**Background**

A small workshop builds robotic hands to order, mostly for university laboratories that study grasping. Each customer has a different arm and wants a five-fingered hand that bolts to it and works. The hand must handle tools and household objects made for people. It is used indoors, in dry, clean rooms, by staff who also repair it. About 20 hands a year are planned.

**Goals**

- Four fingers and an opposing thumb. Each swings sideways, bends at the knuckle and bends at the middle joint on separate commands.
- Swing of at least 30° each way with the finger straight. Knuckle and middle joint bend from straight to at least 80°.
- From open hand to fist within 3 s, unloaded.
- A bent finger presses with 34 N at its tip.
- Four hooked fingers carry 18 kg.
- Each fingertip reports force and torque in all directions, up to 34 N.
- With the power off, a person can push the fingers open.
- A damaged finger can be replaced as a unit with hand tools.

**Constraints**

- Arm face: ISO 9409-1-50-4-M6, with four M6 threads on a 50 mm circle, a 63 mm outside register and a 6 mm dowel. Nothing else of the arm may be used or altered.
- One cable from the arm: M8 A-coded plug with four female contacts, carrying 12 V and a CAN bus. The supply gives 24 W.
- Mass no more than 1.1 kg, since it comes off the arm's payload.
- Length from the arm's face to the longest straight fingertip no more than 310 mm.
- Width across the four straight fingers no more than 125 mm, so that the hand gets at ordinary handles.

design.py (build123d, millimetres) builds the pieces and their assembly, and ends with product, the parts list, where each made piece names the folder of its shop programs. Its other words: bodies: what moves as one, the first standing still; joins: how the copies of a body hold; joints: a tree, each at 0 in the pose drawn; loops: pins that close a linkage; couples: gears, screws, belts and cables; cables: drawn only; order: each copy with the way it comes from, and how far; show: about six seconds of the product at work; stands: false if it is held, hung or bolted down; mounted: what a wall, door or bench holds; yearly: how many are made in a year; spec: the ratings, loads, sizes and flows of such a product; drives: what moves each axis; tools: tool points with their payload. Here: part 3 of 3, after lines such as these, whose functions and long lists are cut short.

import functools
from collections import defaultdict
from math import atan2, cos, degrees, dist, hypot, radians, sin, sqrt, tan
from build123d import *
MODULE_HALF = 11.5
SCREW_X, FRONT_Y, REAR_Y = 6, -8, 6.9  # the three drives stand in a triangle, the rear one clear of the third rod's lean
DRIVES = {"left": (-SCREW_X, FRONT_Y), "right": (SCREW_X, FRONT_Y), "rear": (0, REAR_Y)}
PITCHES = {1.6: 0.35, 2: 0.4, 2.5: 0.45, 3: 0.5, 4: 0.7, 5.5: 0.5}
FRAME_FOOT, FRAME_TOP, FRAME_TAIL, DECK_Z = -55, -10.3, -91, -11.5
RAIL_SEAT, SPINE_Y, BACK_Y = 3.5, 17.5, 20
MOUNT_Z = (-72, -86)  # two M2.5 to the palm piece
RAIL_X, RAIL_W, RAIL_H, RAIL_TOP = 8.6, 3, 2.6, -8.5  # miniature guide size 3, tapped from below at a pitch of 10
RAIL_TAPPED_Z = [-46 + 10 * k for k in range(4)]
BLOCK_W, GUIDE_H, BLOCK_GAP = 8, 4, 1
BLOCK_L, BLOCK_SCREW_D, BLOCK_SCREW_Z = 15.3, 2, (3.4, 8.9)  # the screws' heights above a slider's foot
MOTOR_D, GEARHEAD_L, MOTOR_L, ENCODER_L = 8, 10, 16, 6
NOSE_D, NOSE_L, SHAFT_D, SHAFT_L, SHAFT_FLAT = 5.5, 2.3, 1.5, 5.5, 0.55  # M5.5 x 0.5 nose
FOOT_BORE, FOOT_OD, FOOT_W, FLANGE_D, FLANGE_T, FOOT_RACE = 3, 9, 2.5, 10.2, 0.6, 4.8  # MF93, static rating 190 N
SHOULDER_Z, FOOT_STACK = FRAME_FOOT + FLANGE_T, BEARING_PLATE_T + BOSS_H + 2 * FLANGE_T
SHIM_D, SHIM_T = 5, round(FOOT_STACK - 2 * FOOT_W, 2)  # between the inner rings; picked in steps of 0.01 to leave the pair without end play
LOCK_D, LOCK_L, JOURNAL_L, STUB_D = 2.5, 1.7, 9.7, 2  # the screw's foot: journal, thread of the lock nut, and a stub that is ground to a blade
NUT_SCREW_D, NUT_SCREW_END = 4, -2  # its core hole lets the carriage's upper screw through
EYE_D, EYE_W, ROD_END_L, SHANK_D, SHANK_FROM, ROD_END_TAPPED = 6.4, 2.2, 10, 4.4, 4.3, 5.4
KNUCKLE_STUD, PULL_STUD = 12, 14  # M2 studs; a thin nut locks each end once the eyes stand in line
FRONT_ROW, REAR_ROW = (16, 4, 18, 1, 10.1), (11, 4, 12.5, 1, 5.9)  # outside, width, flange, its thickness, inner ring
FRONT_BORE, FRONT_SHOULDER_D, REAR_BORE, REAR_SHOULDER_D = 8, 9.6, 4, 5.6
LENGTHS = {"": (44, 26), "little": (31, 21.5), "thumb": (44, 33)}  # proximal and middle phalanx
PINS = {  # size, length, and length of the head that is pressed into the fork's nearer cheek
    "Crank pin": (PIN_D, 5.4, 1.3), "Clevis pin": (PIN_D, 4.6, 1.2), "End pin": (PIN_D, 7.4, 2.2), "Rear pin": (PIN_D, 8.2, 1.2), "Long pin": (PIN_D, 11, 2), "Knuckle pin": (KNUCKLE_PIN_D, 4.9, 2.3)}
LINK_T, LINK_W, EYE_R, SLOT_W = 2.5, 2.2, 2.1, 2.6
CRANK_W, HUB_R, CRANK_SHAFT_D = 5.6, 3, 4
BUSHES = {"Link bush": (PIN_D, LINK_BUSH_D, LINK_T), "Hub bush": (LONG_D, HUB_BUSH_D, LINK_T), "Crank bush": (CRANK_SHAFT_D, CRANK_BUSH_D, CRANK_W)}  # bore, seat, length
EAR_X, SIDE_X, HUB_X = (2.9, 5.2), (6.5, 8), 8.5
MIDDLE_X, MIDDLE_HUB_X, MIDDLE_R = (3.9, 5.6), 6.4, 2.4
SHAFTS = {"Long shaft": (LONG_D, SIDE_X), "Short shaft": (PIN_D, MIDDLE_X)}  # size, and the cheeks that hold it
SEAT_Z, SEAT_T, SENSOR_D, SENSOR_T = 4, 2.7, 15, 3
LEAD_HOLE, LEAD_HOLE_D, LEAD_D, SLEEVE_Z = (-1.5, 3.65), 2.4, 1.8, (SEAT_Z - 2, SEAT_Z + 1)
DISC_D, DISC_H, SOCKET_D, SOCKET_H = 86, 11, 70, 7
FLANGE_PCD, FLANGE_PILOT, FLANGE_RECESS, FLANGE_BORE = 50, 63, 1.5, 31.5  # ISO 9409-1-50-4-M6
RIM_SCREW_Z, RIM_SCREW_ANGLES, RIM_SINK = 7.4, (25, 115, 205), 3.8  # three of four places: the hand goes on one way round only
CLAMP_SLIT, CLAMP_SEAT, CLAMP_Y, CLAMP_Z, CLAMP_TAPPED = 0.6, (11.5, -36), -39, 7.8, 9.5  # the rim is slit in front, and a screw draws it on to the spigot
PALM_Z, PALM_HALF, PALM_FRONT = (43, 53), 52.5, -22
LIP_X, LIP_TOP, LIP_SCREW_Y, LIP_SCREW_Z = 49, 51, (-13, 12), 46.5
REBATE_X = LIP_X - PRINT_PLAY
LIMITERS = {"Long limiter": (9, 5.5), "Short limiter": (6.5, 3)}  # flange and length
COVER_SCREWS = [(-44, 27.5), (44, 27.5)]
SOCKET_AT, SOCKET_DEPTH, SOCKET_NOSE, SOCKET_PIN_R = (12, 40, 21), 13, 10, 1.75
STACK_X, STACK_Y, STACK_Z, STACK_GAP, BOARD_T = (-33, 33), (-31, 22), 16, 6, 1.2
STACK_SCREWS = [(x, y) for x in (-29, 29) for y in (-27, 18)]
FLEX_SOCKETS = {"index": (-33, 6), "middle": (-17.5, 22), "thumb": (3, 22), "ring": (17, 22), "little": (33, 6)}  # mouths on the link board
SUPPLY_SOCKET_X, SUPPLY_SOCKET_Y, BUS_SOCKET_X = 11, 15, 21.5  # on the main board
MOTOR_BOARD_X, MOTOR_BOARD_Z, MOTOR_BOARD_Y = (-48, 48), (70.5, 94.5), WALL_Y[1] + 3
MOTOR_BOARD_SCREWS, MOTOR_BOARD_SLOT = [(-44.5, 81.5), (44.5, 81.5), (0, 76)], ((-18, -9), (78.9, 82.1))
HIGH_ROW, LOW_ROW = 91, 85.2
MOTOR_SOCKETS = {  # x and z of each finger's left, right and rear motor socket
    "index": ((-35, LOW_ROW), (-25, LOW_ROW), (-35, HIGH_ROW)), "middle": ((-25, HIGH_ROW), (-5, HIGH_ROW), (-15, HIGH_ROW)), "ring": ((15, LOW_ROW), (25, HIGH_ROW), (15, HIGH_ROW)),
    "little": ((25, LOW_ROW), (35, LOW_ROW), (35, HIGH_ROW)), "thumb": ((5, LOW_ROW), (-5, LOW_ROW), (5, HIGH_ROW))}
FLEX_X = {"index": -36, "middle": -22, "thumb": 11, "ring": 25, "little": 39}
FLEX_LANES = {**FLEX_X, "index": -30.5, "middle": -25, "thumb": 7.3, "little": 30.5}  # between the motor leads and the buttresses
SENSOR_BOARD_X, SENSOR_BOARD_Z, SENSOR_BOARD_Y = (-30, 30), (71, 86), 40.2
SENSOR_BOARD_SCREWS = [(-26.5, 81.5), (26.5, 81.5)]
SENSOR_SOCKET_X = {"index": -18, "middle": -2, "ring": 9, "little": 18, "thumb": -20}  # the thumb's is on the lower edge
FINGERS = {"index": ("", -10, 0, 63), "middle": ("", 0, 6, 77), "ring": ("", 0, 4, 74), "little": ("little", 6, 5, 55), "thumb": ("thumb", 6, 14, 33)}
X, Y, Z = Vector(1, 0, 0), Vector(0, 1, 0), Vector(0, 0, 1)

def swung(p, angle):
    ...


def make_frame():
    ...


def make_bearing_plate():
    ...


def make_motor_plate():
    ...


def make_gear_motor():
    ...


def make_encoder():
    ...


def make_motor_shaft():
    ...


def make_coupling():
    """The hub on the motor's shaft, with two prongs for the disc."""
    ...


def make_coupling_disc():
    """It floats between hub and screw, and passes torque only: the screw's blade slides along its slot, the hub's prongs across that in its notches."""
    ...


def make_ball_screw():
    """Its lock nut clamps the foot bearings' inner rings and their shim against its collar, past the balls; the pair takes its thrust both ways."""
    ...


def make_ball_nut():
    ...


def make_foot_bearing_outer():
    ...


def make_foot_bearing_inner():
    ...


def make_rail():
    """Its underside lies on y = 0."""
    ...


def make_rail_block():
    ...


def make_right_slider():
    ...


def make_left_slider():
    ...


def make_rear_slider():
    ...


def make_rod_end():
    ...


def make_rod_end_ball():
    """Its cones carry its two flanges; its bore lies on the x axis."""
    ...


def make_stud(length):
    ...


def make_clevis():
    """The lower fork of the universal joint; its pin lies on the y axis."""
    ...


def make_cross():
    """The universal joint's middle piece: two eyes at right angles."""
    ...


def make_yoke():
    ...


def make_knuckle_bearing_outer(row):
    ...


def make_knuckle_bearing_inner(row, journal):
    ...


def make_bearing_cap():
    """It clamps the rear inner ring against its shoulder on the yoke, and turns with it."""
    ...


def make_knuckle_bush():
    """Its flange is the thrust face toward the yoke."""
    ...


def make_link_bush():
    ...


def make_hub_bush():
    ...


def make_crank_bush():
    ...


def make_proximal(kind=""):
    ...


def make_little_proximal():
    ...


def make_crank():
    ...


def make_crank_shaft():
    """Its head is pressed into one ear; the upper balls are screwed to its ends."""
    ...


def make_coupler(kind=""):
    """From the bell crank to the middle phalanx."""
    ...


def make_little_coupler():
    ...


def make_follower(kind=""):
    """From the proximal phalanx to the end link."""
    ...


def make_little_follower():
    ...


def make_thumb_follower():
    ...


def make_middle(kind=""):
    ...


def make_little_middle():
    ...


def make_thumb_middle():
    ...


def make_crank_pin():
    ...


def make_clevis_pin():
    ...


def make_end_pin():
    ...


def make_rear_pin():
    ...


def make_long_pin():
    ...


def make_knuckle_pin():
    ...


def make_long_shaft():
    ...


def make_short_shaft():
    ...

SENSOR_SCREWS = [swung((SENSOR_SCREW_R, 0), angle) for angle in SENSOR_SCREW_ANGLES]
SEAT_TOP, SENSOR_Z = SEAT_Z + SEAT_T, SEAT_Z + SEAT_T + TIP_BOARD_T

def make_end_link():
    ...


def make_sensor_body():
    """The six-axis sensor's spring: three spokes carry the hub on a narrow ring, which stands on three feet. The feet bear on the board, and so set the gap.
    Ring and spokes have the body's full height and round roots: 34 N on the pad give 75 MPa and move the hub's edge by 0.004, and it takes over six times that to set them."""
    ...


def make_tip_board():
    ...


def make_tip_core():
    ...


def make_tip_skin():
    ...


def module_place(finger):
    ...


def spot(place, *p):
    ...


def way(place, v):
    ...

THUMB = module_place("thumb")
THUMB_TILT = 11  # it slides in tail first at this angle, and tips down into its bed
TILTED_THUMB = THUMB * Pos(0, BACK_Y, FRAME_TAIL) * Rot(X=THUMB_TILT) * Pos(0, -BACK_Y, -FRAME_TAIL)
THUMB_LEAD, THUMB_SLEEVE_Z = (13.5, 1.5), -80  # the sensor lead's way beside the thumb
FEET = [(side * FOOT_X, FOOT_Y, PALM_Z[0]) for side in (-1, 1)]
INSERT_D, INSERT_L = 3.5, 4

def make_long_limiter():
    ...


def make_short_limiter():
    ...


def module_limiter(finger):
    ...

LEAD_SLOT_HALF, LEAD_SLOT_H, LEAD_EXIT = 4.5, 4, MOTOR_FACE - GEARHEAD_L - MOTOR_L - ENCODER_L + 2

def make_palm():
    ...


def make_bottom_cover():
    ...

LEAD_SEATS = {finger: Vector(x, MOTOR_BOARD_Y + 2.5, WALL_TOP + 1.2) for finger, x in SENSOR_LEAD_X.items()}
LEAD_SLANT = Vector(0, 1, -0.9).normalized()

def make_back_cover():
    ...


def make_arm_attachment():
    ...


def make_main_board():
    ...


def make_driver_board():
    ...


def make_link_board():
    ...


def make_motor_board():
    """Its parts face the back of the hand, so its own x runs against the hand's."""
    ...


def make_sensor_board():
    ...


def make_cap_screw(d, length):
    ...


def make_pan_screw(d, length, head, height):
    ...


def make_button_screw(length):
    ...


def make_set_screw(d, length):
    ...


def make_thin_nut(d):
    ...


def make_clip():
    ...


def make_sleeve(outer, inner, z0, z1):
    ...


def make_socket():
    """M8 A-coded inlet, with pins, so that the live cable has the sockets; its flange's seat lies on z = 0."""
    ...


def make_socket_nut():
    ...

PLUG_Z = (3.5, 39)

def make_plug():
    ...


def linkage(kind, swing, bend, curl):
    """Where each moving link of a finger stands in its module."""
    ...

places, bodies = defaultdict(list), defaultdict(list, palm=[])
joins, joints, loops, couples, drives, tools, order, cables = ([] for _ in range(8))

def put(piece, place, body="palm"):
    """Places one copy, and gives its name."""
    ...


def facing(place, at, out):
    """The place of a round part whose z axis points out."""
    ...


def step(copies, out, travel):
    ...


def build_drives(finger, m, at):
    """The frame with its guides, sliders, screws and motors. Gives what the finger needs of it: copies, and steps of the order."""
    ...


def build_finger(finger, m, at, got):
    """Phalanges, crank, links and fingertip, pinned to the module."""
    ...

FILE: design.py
def build_hand():
    home = Location()
    palm = put("Palm piece", home)
    steps = [{"put": [palm]}]

    def insert(into, at, out):
        joins.append([name := put("Insert", facing(home, at, out)), into, "press"])  # knurled, and melted in with an iron
        return name

    def sleeve(into, at, out):
        joins.append([name := put("Lead sleeve", facing(home, at, out) * Pos(Z=-sum(SLEEVE_Z) / 2)), into, "glue"])  # it grips the lead
        return name

    def screwed(piece, into, seats, out):
        """Limiters go into their beds of epoxy, and are screwed down while it is wet."""
        limiters = [put(piece, facing(home, at, out)) for at in seats]
        joins.extend([limiter, into, "glue"] for limiter in limiters)
        screws = [put({"Long limiter": "Module screw", "Short limiter": "Limiter screw"}[piece], facing(home, Vector(at) + out * LIMITERS[piece][1], out)) for at in seats]
        return [step(limiters, out, 12), step(screws, out, 12)]

    for side in (-1, 1):
        steps.append(step([insert(palm, (side * REBATE_X, y, LIP_SCREW_Z), X * side) for y in LIP_SCREW_Y], X * side, 10))
    steps.append(step([insert(palm, (x, MOTOR_BOARD_Y, z), Y) for x, z in MOTOR_BOARD_SCREWS], Y, 8))
    got = {}
    for finger, pose in FINGERS.items():
        m, at = module_place(finger), linkage(*pose)
        got[finger] = {"group": finger, "steps": build_finger(finger, m, at, build_drives(finger, m, at))}
    for finger in ("thumb", "middle", "index", "ring", "little"):
        m = module_place(finger)
        way_in = step("@" + finger, way(m, Z), 110)
        if finger == "thumb":
            way_in = {**step("@" + finger, way(TILTED_THUMB, Z), 110), "turn": {"at": spot(m, 0, BACK_Y, FRAME_TAIL), "axis": way(m, X), "angle": THUMB_TILT}}
        steps += [got[finger], way_in, *screwed(module_limiter(finger), palm, [spot(m, 0, BACK_Y, z) for z in MOUNT_Z], way(m, Y))]
    steps.append(step(sleeve(palm, spot(THUMB, *THUMB_LEAD, THUMB_SLEEVE_Z), way(THUMB, Z)), -way(THUMB, Z), 12))
    upright = Plane((0, MOTOR_BOARD_Y, 0), -X, Y).location
    steps.append(step(put("Motor board", upright), Y, 10))
    steps.append(step([put("Mounting screw", facing(home, (x, MOTOR_BOARD_Y + BOARD_T, z), Y)) for x, z in MOTOR_BOARD_SCREWS], Y, 10))

    cover = put("Bottom cover", home)
    order.extend([{"put": [cover]}, step([insert(cover, (x, y, STACK_Z), Z) for x, y in STACK_SCREWS], Z, 45), step([insert(cover, at, Z) for at in FEET], Z, 10)])
    outs = [Vector(*swung((1, 0), angle)) for angle in RIM_SCREW_ANGLES]
    order.extend(step(insert(cover, out * (SOCKET_D / 2 - 0.2) + Z * RIM_SCREW_Z, out), out, 20) for out in outs)
    seat = Plane(SOCKET_AT, X, Y).location
    order.extend([step(put("Socket nut", seat * Pos(Z=-4.5)), -Y, 8), step(put("Socket", seat), Y, 20)])
    for k, board in enumerate(("Main board", "Driver board", "Link board")):
        z = STACK_Z + k * (BOARD_T + STACK_GAP)
        order.append(step(put(board, Pos(Z=z)), Z, 40))
        order.append(step([put("Spacer" if k < 2 else "Stack screw", Pos(x, y, z + BOARD_T)) for x, y in STACK_SCREWS], Z, 40))
    order.extend([{"group": "palm and fingers", "steps": steps}, step("@palm and fingers", Z, 25)])
    for side in (-1, 1):
        order.extend(screwed("Short limiter", cover, [(side * REBATE_X, y, LIP_SCREW_Z) for y in LIP_SCREW_Y], X * side))
    order.extend(screwed("Short limiter", palm, FEET, Z))
    back = put("Back cover", home)
    back_steps = [{"put": [back]}, step([insert(back, (x, y, PALM_Z[0]), -Z) for x, y in COVER_SCREWS], -Z, 8), step([insert(back, (x, SENSOR_BOARD_Y, z), -Y) for x, z in SENSOR_BOARD_SCREWS], -Y, 25),
                  step(put("Sensor board", Plane((0, SENSOR_BOARD_Y, 0), X, -Y).location), -Y, 25), step([put("Board screw", facing(home, (x, SENSOR_BOARD_Y - BOARD_T, z), -Y)) for x, z in SENSOR_BOARD_SCREWS], -Y, 25)]
    back_steps.append(step([sleeve(back, at, LEAD_SLANT) for at in LEAD_SEATS.values()], -LEAD_SLANT, 6))
    order.extend([{"group": "back cover", "steps": back_steps}, step("@back cover", Y, 30)])
    order.append(step([put("Cover screw", facing(home, (x, y, PALM_Z[0] - 3.5), -Z)) for x, y in COVER_SCREWS], -Z, 20))
    joins.append([disc := put("Arm attachment", home), cover, "clamp"])
    order.append(step(disc, -Z, 12))
    order.extend(step(put("Rim screw", facing(home, out * (DISC_D / 2 - RIM_SINK) + Z * RIM_SCREW_Z, out)), out, 15) for out in outs)
    order.append(step(put("Clamp screw", facing(home, (CLAMP_SEAT[0], CLAMP_Y, CLAMP_Z), X)), X, 25))
    order.append(step(put("Plug", seat), Y, 12))


# ---------------------------------------------------------------- cables
# +12 V, 3 A: from the arm's supply by the plug, the socket and its lead to the main board's fuse, then by headers to the driver board.
#     The arm's stop button cuts this supply; the main controller also puts the bridges to sleep when CAN falls silent.
# +3.3 V, 0.1 A: from the main board's step-down converter to the main controller and the fingertip sensors.
# +3.3 V, 0.15 A: from the driver board's step-down converter to its eight controllers and the encoders.
# 15 motors (0.13 A at stall): eight dual bridges on the driver board, headers, link board, one flexible circuit a finger, motor board, one six-core lead a motor.
#     Each controller reads its bridge's shunts and holds the mean current by 200 kHz PWM: 75 mA (45 N), which a motor bears for good, or the stall current for 2 s.
#     Its watchdog ends a hung program, and the bridge's pull-downs then let the motors coast.
# 15 encoders: the same leads and flexible circuits, to the timers of the eight subordinate controllers.
# 5 fingertip sensors: one screened four-core lead each to the bus switch on the sensor board, and one bus lead from there to the main controller.
# Flexible circuits and bus lead go into the stack while the bottom cover is open; they come up behind the palm piece, and are plugged in there before the back cover goes on.
MOTOR_LEAD_D, LEAD_BEND, SOCKET_TOP = 1.3, 4.2, MOTOR_BOARD_Y + BOARD_T + 2.9
SLACK_R = 6


def cable(d, finish, *points):
    cables.append({"d": d, "finish": finish, "through": [[body, list(at), list(Vector(along).normalized())] for body, at, along in points]})


def fixed(at, along):
    return ("palm", at, along)


def lay_motor_leads(finger):
    m, run = module_place(finger), SOCKET_TOP + LEAD_BEND
    for (name, drive), (x, z) in zip(DRIVES.items(), MOTOR_SOCKETS[finger]):
        x += 1.5 if z == HIGH_ROW else -1.5
        if finger != "thumb":
            start = spot(m, drive[0], drive[1] + MOTOR_D / 2, LEAD_EXIT)
            slot = spot(m, drive[0] / 2, BACK_Y, LEAD_EXIT)
            points = [fixed(start, Y), *[fixed(spot(m, drive[0], REAR_Y, LEAD_EXIT), Y)] * (name != "rear"), fixed(slot, Y), fixed((slot.X, SOCKET_TOP, slot.Z), Y),
                      fixed((slot.X + (x - slot.X) / 4, run, slot.Z + LEAD_BEND), (x - slot.X, 0, z - slot.Z))]
        elif name == "rear":
            start = spot(m, -MOTOR_D / 2, REAR_Y, LEAD_EXIT)
            points = [fixed(start, way(m, -X)), fixed((start.X + 9, run + 1, start.Z + 10), Z)]
        else:
            points = [fixed(spot(m, drive[0], drive[1] - MOTOR_D / 2, LEAD_EXIT), way(m, -Y))]
        cable(MOTOR_LEAD_D, "black rubber", *points, fixed((x, run, z - LEAD_BEND), Z), fixed((x, SOCKET_TOP, z), -Y))

def lay_flexible_circuit(finger):
    x, (mouth_x, mouth_y) = FLEX_LANES[finger], FLEX_SOCKETS[finger]
    y, z = MOTOR_BOARD_Y + BOARD_T + 1, STACK_Z + 2 * (BOARD_T + STACK_GAP) + BOARD_T + 1
    points = [fixed((FLEX_X[finger], y, MOTOR_BOARD_Z[0] + 1), -Z), fixed((x, y, PALM_Z[1] + 10), -Z), fixed((x, y, PALM_Z[1] + 3), -Z)]
    if mouth_y == STACK_Y[1]:
        y += 4 * (finger == "thumb")  # round the end of the keel
        points += [fixed((x * 0.9, y, PALM_Z[0] - 1), -Z), fixed((mouth_x, y, z + 3), -Z), fixed((mouth_x, mouth_y, z), -Y)]
    else:
        side = 1 if mouth_x > 0 else -1
        points += [fixed((side * 29, y, PALM_Z[0]), -Z), fixed((side * 31, y - 8, PALM_Z[0] - 5), (0, -1, -0.1)), fixed((mouth_x + side * 3, mouth_y, z + 3), -Z), fixed((mouth_x, mouth_y, z), X * -side)]
    cable(0.3, "#b9791f plastic", *points)


def wave(start, down, aside, *crossings):
    """Slack that lies in a wave: points and headings of a lead that crosses over and back in quarter turns."""
    at, points = Vector(start), [(Vector(start), down)]
    for width in crossings:
        over = aside * (1 if width > 0 else -1)
        points += [(at + (down + over) * SLACK_R, over), (at + down * SLACK_R + aside * width - over * SLACK_R, over), (at := at + down * 2 * SLACK_R + aside * width, down)]
    return points


def lay_sensor_lead(finger):
    """Out of the sensor seat, over the end joint, and down between the links. Between its two sleeves it slides freely, and draws on a wave of slack
    on the frame: 37 mm, of which the joints take up to 34 (the thumb's: 28 and 20)."""
    kind, *pose = FINGERS[finger]
    m, at, (first, second) = module_place(finger), linkage(kind, *pose), LENGTHS[kind]

    def on(link, p, along):
        place = m if link == "palm" else m * at[link]
        return (link if link == "palm" else f"{finger} {link}", spot(place, *p), way(place, Vector(along)))

    gap, beside = (LINK_T / 2 + MIDDLE_X[0]) / 2, (CRANK_W / 2 + SIDE_X[0]) / 2
    points = [on("tip", (*LEAD_HOLE, SEAT_TOP), -Z), on("tip", (*LEAD_HOLE, SLEEVE_Z[0]), -Z), on("middle", (0.5, 8.5, second - 3), (0.2, 0, -1))]
    if kind == "little":  # too short to pass under its middle joint
        points += [on("middle", (gap, 7.5, 6), (0, 0.2, -1)), on("proximal", (beside, 11, first), -Z)]
    else:
        points += [on("middle", (gap, 0, second - 10), (0, -1, -0.1)), on("middle", (gap + 1.2, -10.5, 9.5), (0.1, -0.6, -1)), on("proximal", (beside, -2, first - 17), (0, 1, -0.8))]
    points.append(on("proximal", (beside, 11, 15), (0.1, 0.8, -1)))
    x, y = SENSOR_SOCKET_X[finger], SENSOR_BOARD_Y - BOARD_T - 1.5
    if finger == "thumb":
        points += [on("palm", (13.5, 10, 2), (0.4, -0.2, -1)), *[on("palm", *point) for point in wave((14.5, 9, -8), -Z, Y, -21, 18)]]
        points += [on("palm", (*THUMB_LEAD, z), -Z) for z in (FRAME_FOOT, THUMB_SLEEVE_Z - 5)]
        near, far, top = x - SLACK_R, x - 14, SENSOR_BOARD_Z[0]  # a loop in the back cover lets this stand off while the lead is plugged in
        points += [fixed((near, y - 4, top - 17), (-1, 0.2, -0.1)), fixed((far, y - 2, top - 3 * SLACK_R), -X), fixed((far - SLACK_R, y - 1, top - 2 * SLACK_R), Z),
                   fixed((far, y, top - SLACK_R), X), fixed((near, y, top - SLACK_R), X), fixed((x, y, top), Z)]
    else:
        seat = LEAD_SEATS[finger]
        points += [on("palm", (10.5, 20.5, 2), (0.2, 0.4, -1)), *[on("palm", *point) for point in wave((MODULE_HALF, BACK_Y + 2, -13), -Z, X, -2 * MODULE_HALF, 2 * MODULE_HALF)]]
        points += [fixed(seat - LEAD_SLANT * 1.5, LEAD_SLANT), fixed(seat + LEAD_SLANT * 1.5, LEAD_SLANT), fixed((x, y, SENSOR_BOARD_Z[1]), -Z)]
    cable(LEAD_D, "black rubber", *points)
    cable(0.4, "bright steel", on("tip", (LEAD_HOLE[0], LEAD_HOLE[1] + LEAD_D / 2, SLEEVE_Z[0]), (0.3, 1, 0)), on("tip", (*SENSOR_SCREWS[0], SEAT_Z - 0.7), (0.5, 0.3, 1)))  # the screen grounds the sensor body


def lay_cables():
    for finger in FINGERS:
        lay_motor_leads(finger)
        lay_flexible_circuit(finger)
        lay_sensor_lead(finger)
    x, y, z = SOCKET_AT
    low = STACK_Z + BOARD_T + 1.4
    slack = wave((BUS_SOCKET_X, SENSOR_BOARD_Y - BOARD_T - 1.5, SENSOR_BOARD_Z[0]), Vector(0, -0.2, -1).normalized(), X, 18, -18)  # the back cover stands off by this much for plugging
    cable(LEAD_D, "black rubber", *[fixed(*point) for point in slack], fixed((BUS_SOCKET_X, 29, low + 7), -Z), fixed((BUS_SOCKET_X, STACK_Y[1], low), -Y))
    for k, (angle, colour) in enumerate(((225, "red"), (135, "white"), (45, "blue"), (315, "black"))):  # +12 V, CAN high, CAN low, ground
        u, v = swung((SOCKET_PIN_R, 0), angle)
        cable(1, f"{colour} plastic", fixed((x + u, y - SOCKET_DEPTH, z + v), (0, -1, -0.5)), fixed((SUPPLY_SOCKET_X + 1.5 * (k - 1.5), SUPPLY_SOCKET_Y, low - 0.4), -Y))
    cable(5, "black rubber", fixed((x, y + PLUG_Z[1], z), Y), fixed((x + 1, 115, 7), (0.1, 1, -0.35)), fixed((x + 22, 143, 2.5), (1, 0.5, 0)), fixed((x + 60, 158, 2.5), (1, 0.4, 0)))


def hand_pose(seconds, **poses):
    return {"move": {f"{finger} {joint}": angle - drawn for finger, pose in poses.items() for joint, angle, drawn in zip(("swing", "knuckle", "middle joint"), pose, FINGERS[finger][1:])}, "seconds": seconds}


build_hand()
lay_cables()

if __name__ == "__main__":
    def copies(piece, shape):
        return [place * shape for place in places[piece]]

    assembly = Compound(children=[
        *copies("Arm attachment", make_arm_attachment()),  # Arm attachment
        *copies("Bottom cover", make_bottom_cover()),  # Bottom cover
        *copies("Palm piece", make_palm()),  # Palm piece
        *copies("Back cover", make_back_cover()),  # Back cover
        *copies("Long limiter", make_long_limiter()),  # Long limiter
        *copies("Short limiter", make_short_limiter()),  # Short limiter
        *copies("Frame", make_frame()),  # Frame
        *copies("Bearing plate", make_bearing_plate()),  # Bearing plate
        *copies("Motor plate", make_motor_plate()),  # Motor plate
        *copies("Gear motor", make_gear_motor()),  # Gear motor
        *copies("Encoder", make_encoder()),  # Encoder
        *copies("Motor shaft", make_motor_shaft()),  # Motor shaft
        *copies("Coupling", make_coupling()),  # Coupling
        *copies("Coupling disc", make_coupling_disc()),  # Coupling disc
        *copies("Ball screw", make_ball_screw()),  # Ball screw
        *copies("Ball nut", make_ball_nut()),  # Ball nut
        *copies("Foot bearing outer", make_foot_bearing_outer()),  # Foot bearing outer
        *copies("Foot bearing inner", make_foot_bearing_inner()),  # Foot bearing inner
        *copies("Bearing shim", make_sleeve(SHIM_D, FOOT_BORE + 0.02, -SHIM_T, 0)),  # Bearing shim
        *copies("Guide rail", make_rail()),  # Guide rail
        *copies("Guide block", make_rail_block()),  # Guide block
        *copies("Left slider", make_left_slider()),  # Left slider
        *copies("Right slider", make_right_slider()),  # Right slider
        *copies("Rear slider", make_rear_slider()),  # Rear slider
        *copies("Rod end", make_rod_end()),  # Rod end
        *copies("Rod end ball", make_rod_end_ball()),  # Rod end ball
        *copies("Knuckle rod", make_stud(KNUCKLE_STUD)),  # Knuckle rod
        *copies("Pull rod", make_stud(PULL_STUD)),  # Pull rod
        *copies("Clevis", make_clevis()),  # Clevis
        *copies("Cross", make_cross()),  # Cross
        *copies("Knuckle yoke", make_yoke()),  # Knuckle yoke
        *copies("Front bearing outer", make_knuckle_bearing_outer(FRONT_ROW)),  # Front bearing outer
        *copies("Front bearing inner", make_knuckle_bearing_inner(FRONT_ROW, FRONT_BORE)),  # Front bearing inner
        *copies("Knuckle bearing outer", make_knuckle_bearing_outer(REAR_ROW)),  # Knuckle bearing outer
        *copies("Knuckle bearing inner", make_knuckle_bearing_inner(REAR_ROW, REAR_BORE)),  # Knuckle bearing inner
        *copies("Bearing cap", make_bearing_cap()),  # Bearing cap
        *copies("Proximal phalanx", make_proximal()),  # Proximal phalanx
        *copies("Little proximal phalanx", make_little_proximal()),  # Little proximal phalanx
        *copies("Knuckle bush", make_knuckle_bush()),  # Knuckle bush
        *copies("Bell crank", make_crank()),  # Bell crank
        *copies("Crank shaft", make_crank_shaft()),  # Crank shaft
        *copies("Coupler link", make_coupler()),  # Coupler link
        *copies("Little coupler link", make_little_coupler()),  # Little coupler link
        *copies("Link bush", make_link_bush()),  # Link bush
        *copies("Hub bush", make_hub_bush()),  # Hub bush
        *copies("Crank bush", make_crank_bush()),  # Crank bush
        *copies("Middle phalanx", make_middle()),  # Middle phalanx
        *copies("Little middle phalanx", make_little_middle()),  # Little middle phalanx
        *copies("Thumb middle phalanx", make_thumb_middle()),  # Thumb middle phalanx
        *copies("Follower link", make_follower()),  # Follower link
        *copies("Little follower link", make_little_follower()),  # Little follower link
        *copies("Thumb follower link", make_thumb_follower()),  # Thumb follower link
        *copies("Long shaft", make_long_shaft()),  # Long shaft
        *copies("Short shaft", make_short_shaft()),  # Short shaft
        *copies("Crank pin", make_crank_pin()),  # Crank pin
        *copies("Clevis pin", make_clevis_pin()),  # Clevis pin
        *copies("End pin", make_end_pin()),  # End pin
        *copies("Rear pin", make_rear_pin()),  # Rear pin
        *copies("Long pin", make_long_pin()),  # Long pin
        *copies("Knuckle pin", make_knuckle_pin()),  # Knuckle pin
        *copies("End link", make_end_link()),  # End link
        *copies("Sensor body", make_sensor_body()),  # Sensor body
        *copies("Tip board", make_tip_board()),  # Tip board
        *copies("Tip core", make_tip_core()),  # Tip core
        *copies("Tip skin", make_tip_skin()),  # Tip skin
        *copies("Main board", make_main_board()),  # Main board
        *copies("Driver board", make_driver_board()),  # Driver board
        *copies("Link board", make_link_board()),  # Link board
        *copies("Motor board", make_motor_board()),  # Motor board
        *copies("Sensor board", make_sensor_board()),  # Sensor board
        *copies("Socket", make_socket()),  # Socket
        *copies("Socket nut", make_socket_nut()),  # Socket nut
        *copies("Plug", make_plug()),  # Plug
        *copies("Rail screw", make_pan_screw(1.6, 4, 2.4, 0.7)),  # Rail screw
        *copies("Block screw", make_pan_screw(2, 2.5, 3, 0.6)),  # Block screw
        *copies("Feed screw", make_pan_screw(2, 2.5, 3, 0.6)),  # Feed screw
        *copies("Sensor screw", make_pan_screw(1.6, 6, 2.4, 0.7)),  # Sensor screw
        *copies("Coupling screw", make_set_screw(1.6, 2)),  # Coupling screw
        *copies("Nose screw", make_set_screw(1.6, 2)),  # Nose screw
        *copies("Nut screw", make_set_screw(NUT_SCREW_D, 4)),  # Nut screw
        *copies("Rod nut", make_thin_nut(2)),  # Rod nut
        *copies("Lock nut", make_thin_nut(2.5)),  # Lock nut
        *copies("Plate screw", make_cap_screw(2, 20)),  # Plate screw
        *copies("Tip screw", make_cap_screw(2, 8)),  # Tip screw
        *copies("Rod screw", make_pan_screw(2, 10, 4, 1.6)),  # Rod screw
        *copies("Yoke screw", make_button_screw(5)),  # Yoke screw
        *copies("Mounting screw", make_pan_screw(2.5, 6, 5, 2.1)),  # Mounting screw
        *copies("Module screw", make_button_screw(8)),  # Module screw
        *copies("Limiter screw", make_button_screw(6)),  # Limiter screw
        *copies("Board screw", make_pan_screw(2.5, 5, 5, 2.1)),  # Board screw
        *copies("Cover screw", make_pan_screw(2.5, 8, 5, 2.1)),  # Cover screw
        *copies("Stack screw", make_cap_screw(2.5, 20)),  # Stack screw
        *copies("Rim screw", make_cap_screw(2.5, 8)),  # Rim screw
        *copies("Clamp screw", make_cap_screw(3, 20)),  # Clamp screw
        *copies("E-clip", make_clip()),  # E-clip
        *copies("Insert", make_sleeve(INSERT_D, 2.5, -INSERT_L, 0)),  # Insert
        *copies("Lead sleeve", make_sleeve(LEAD_HOLE_D - 0.05, LEAD_D, *SLEEVE_Z)),  # Lead sleeve
        *copies("Spacer", make_sleeve(5, 2.7, 0, STACK_GAP)),  # Spacer
    ])


def thread(male, d, start, end, pitch=None):
    return {"male": male, "d": d, "pitch": pitch or PITCHES[d], "from": list(start), "to": list(end)}


def made(name, material, finish, **more):
    return {name: {"folder": name.lower().replace(" ", "_"), "material": material, "finish": finish, **more}}


def small_screw(length, d=1.6, finish="stainless steel"):
    return {"bought": f"precision pan head screw JCIS 10-70 M{d} x {length}", "material": "stainless steel", "finish": finish, "threads": [thread(True, d, (0, 0, 0), (0, 0, -length))]}


# Screws, nuts and motor noses in metal are set with thread locker; the links run in greased bronze bushes on stainless pins
ALUMINIUM, STAINLESS = "aluminium 6061-T6", "stainless steel 303"  # the 303 is cold-drawn bar, with 400 MPa at yield
MOTOR = "coreless DC gear motor 8 mm, 12 V, 0.13 A, planetary 16:1, magnetic encoder"
BALL_SCREW, GUIDE, ROD_END = "ball screw and flangeless nut 4 x 1", "miniature profile rail and long carriage size 3", "female rod end M2 with flanged ball, bore 2"
FOOT_BEARING, FRONT_BEARING, KNUCKLE_BEARING = "flanged ball bearing MF93 3 x 9 x 2.5", "flanged ball bearing F688A 8 x 16 x 4", "flanged ball bearing F694ZZ 4 x 11 x 4"
SOCKET = "panel inlet M8, A-coded, 4 male pins, 30 V, 3 A, with nut M10 x 0.75"

product = {
    "name": "ILDA dexterous robot hand",
    "yearly": 20,
    "pieces": {
        **made("Arm attachment", ALUMINIUM, "bright aluminium"),
        **made("Bottom cover", "PA12", "#55595f plastic"),
        **made("Palm piece", "PA12", "#f1eee6 plastic"),
        **made("Back cover", "PA12", "#a9a9ab plastic"),
        **made("Coupling disc", "acetal (POM)", "white plastic"),
        **{name: entry for piece in ("Cross", "Knuckle bush", *BUSHES) for name, entry in made(piece, "phosphor bronze", "bronze").items()},
        **{name: entry for piece in ("Frame", "Clevis", "Bearing cap", "Knuckle yoke", "Proximal phalanx", "Little proximal phalanx", "Crank shaft", *SHAFTS, *PINS) for name, entry in made(piece, STAINLESS, "stainless steel").items()},
        **{name: entry for piece in ("Bearing plate", "Motor plate", "Coupling", "Left slider", "Right slider", "Rear slider", "Bell crank", "Coupler link", "Little coupler link", "Middle phalanx", "Little middle phalanx",
                                     "Thumb middle phalanx", "Follower link", "Little follower link", "Thumb follower link", "End link", *LIMITERS) for name, entry in made(piece, ALUMINIUM, "bright aluminium").items()},
        **made("Sensor body", "aluminium 7075-T6", "bright aluminium"),
        **made("Tip board", "FR4", "black"),
        **made("Tip core", "PA12", "black plastic"),
        **made("Tip skin", "silicone", "#0e0e10 rubber"),
        **{name: entry for piece in ("Main board", "Driver board", "Link board", "Motor board", "Sensor board") for name, entry in made(piece, "FR4", "green").items()},
        "Gear motor": {"bought": MOTOR, "material": "steel", "finish": "nickel", "grams": 6, "threads": [thread(True, NOSE_D, (0, 0, 0), (0, 0, NOSE_L))]},
        "Encoder": {"bought": MOTOR, "material": "plastic", "finish": "black plastic", "grams": 0.8},
        "Motor shaft": {"bought": MOTOR, "material": "steel", "finish": "bright steel", "grams": 0.13},
        "Ball screw": {"bought": BALL_SCREW, "material": "bearing steel", "finish": "bright steel", "grams": 4, "threads": [thread(True, LOCK_D, (0, 0, 0.4 - FOOT_STACK), (0, 0, -FOOT_STACK - LOCK_L))]},
        "Ball nut": {"bought": BALL_SCREW, "material": "bearing steel", "finish": "grey steel", "grams": 3.5},
        "Guide rail": {"bought": GUIDE, "material": "stainless steel", "finish": "ground steel", "grams": 2.5, "threads": [thread(False, 1.6, (0, 0, z), (0, -RAIL_H, z)) for z in RAIL_TAPPED_Z]},
        "Guide block": {"bought": GUIDE, "material": "stainless steel", "finish": "ground steel", "grams": 1.6, "threads": [thread(False, BLOCK_SCREW_D, (0, -GUIDE_H, z), (0, -RAIL_H, z)) for z in BLOCK_SCREW_Z]},
        "Knuckle rod": {"bought": f"ROD M2x{KNUCKLE_STUD}", "finish": "stainless steel"},
        "Pull rod": {"bought": f"ROD M2x{PULL_STUD}", "finish": "stainless steel"},
        "Rod end": {"bought": ROD_END, "material": "steel", "finish": "blackened steel", "grams": 0.8, "threads": [thread(False, 2, (0, 0, ROD_END_L), (0, 0, ROD_END_L - ROD_END_TAPPED))]},
        "Rod end ball": {"bought": ROD_END, "material": "bearing steel", "finish": "blackened steel", "grams": 0.35},
        "Foot bearing outer": {"bought": FOOT_BEARING, "material": "bearing steel", "finish": "bright steel", "grams": 0.65},
        "Foot bearing inner": {"bought": FOOT_BEARING, "material": "bearing steel", "finish": "bright steel", "grams": 0.18},
        "Bearing shim": {"bought": f"shim ring {FOOT_BORE} x {SHIM_D} x {SHIM_T}, steel", "material": "steel", "finish": "bright steel", "grams": 0.02},
        "Front bearing outer": {"bought": FRONT_BEARING, "material": "bearing steel", "finish": "bright steel", "grams": 2.7},
        "Front bearing inner": {"bought": FRONT_BEARING, "material": "bearing steel", "finish": "bright steel", "grams": 0.9},
        "Knuckle bearing outer": {"bought": KNUCKLE_BEARING, "material": "bearing steel", "finish": "bright steel", "grams": 1.6},
        "Knuckle bearing inner": {"bought": KNUCKLE_BEARING, "material": "bearing steel", "finish": "bright steel", "grams": 0.4},
        "Socket": {"bought": SOCKET, "material": "brass, nickel plated", "finish": "nickel", "grams": 5.4, "threads": [thread(True, 10, (0, 0, -10), (0, 0, 0), 0.75), thread(True, 8, (0, 0, 3), (0, 0, SOCKET_NOSE), 1)]},
        "Socket nut": {"bought": SOCKET, "material": "brass, nickel plated", "finish": "nickel", "grams": 1, "threads": [thread(False, 10, (0, 0, 0), (0, 0, 2.5), 0.75)]},
        "Plug": {"bought": "moulded cable plug M8, A-coded, 4 female contacts, straight, 30 V, 3 A", "material": "pa66", "finish": "black plastic", "grams": 6, "threads": [thread(False, 8, (0, 0, PLUG_Z[0]), (0, 0, SOCKET_NOSE), 1)]},
        "Rail screw": small_screw(4),
        "Block screw": small_screw(2.5, BLOCK_SCREW_D),
        "Feed screw": small_screw(2.5, 2, "blackened steel"),
        "Sensor screw": small_screw(6),
        "Coupling screw": {"bought": "ISO4026 M1.6x2"},
        "Nose screw": {"bought": "ISO4026 M1.6x2", "finish": "blackened steel"},
        "Nut screw": {"bought": "ISO4026 M4x4", "finish": "blackened steel"},
        "Rod nut": {"bought": "ISO4035 M2", "finish": "stainless steel"},
        "Lock nut": {"bought": "ISO4035 M2.5", "finish": "stainless steel"},
        "Plate screw": {"bought": "ISO4762 M2x20"},
        "Tip screw": {"bought": "ISO4762 M2x8"},
        "Rod screw": {"bought": "ISO7045 M2x10", "finish": "blackened steel"},
        "Yoke screw": {"bought": "ISO7380 M2.5x5"},
        "Mounting screw": {"bought": "ISO7045 M2.5x6"},
        "Module screw": {"bought": "ISO7380 M2.5x8", "finish": "stainless steel"},
        "Limiter screw": {"bought": "ISO7380 M2.5x6", "finish": "stainless steel"},
        "Board screw": {"bought": "ISO7045 M2.5x5"},
        "Cover screw": {"bought": "ISO7045 M2.5x8"},
        "Stack screw": {"bought": "ISO4762 M2.5x20"},
        "Rim screw": {"bought": "ISO4762 M2.5x8"},
        "Clamp screw": {"bought": "ISO4762 M3x20"},
        "E-clip": {"bought": "DIN6799 1.5"},
        "Insert": {"bought": "INSERT M2.5x4"},
        "Lead sleeve": {"bought": "neoprene strain relief sleeve, bore 1.8, 3 long", "material": "rubber", "finish": "black rubber"},
        "Spacer": {"bought": "round spacer M2.5 x 6, bore 2.7, outside 5, nylon", "material": "PA6", "finish": "white plastic"},
    },
    "bodies": dict(bodies),
    "joins": joins,
    "joints": joints,
    "loops": loops,
    "couples": couples,
    "drives": drives,
    "tools": tools,
    "cables": cables,
    "order": order,
    "stands": False,
    "mounted": ["Arm attachment-1"],
    "spec": {
        "grams": 1100,
        "volts": 12,
        "watts": 24,
        "mates": [["Arm attachment-1", f"PCD {FLANGE_PCD}"]],
        "loads": [{"on": "Tip skin-2", "newtons": 34, "way": [0, 0, 1]}, {"on": "Middle phalanx-2", "newtons": 45, "way": [0, 0, 1]}],  # the fingertip's rating, and 18 kg hooked on four fingers
    },
    "show": [
        hand_pose(1.8, index=(-22, 2, 2), middle=(-6, 2, 2), ring=(9, 2, 2), little=(26, 2, 2), thumb=(24, 2, 2)),
        hand_pose(0.6, index=(3, 2, 2), middle=(2, 2, 2), ring=(1, 2, 2), little=(-2, 2, 2), thumb=(-20, 2, 2)),
        hand_pose(1.7, index=(0, 68, 24), middle=(0, 8, 12), ring=(2, 6, 10), little=(6, 4, 8), thumb=(6, 42, 20)),
        hand_pose(1.6, index=(0, 52, 62), middle=(0, 62, 66), ring=(0, 66, 66), little=(0, 60, 60), thumb=(6, 20, 40)),
        hand_pose(1.6, **{finger: pose[1:] for finger, pose in FINGERS.items()}),
    ],
}
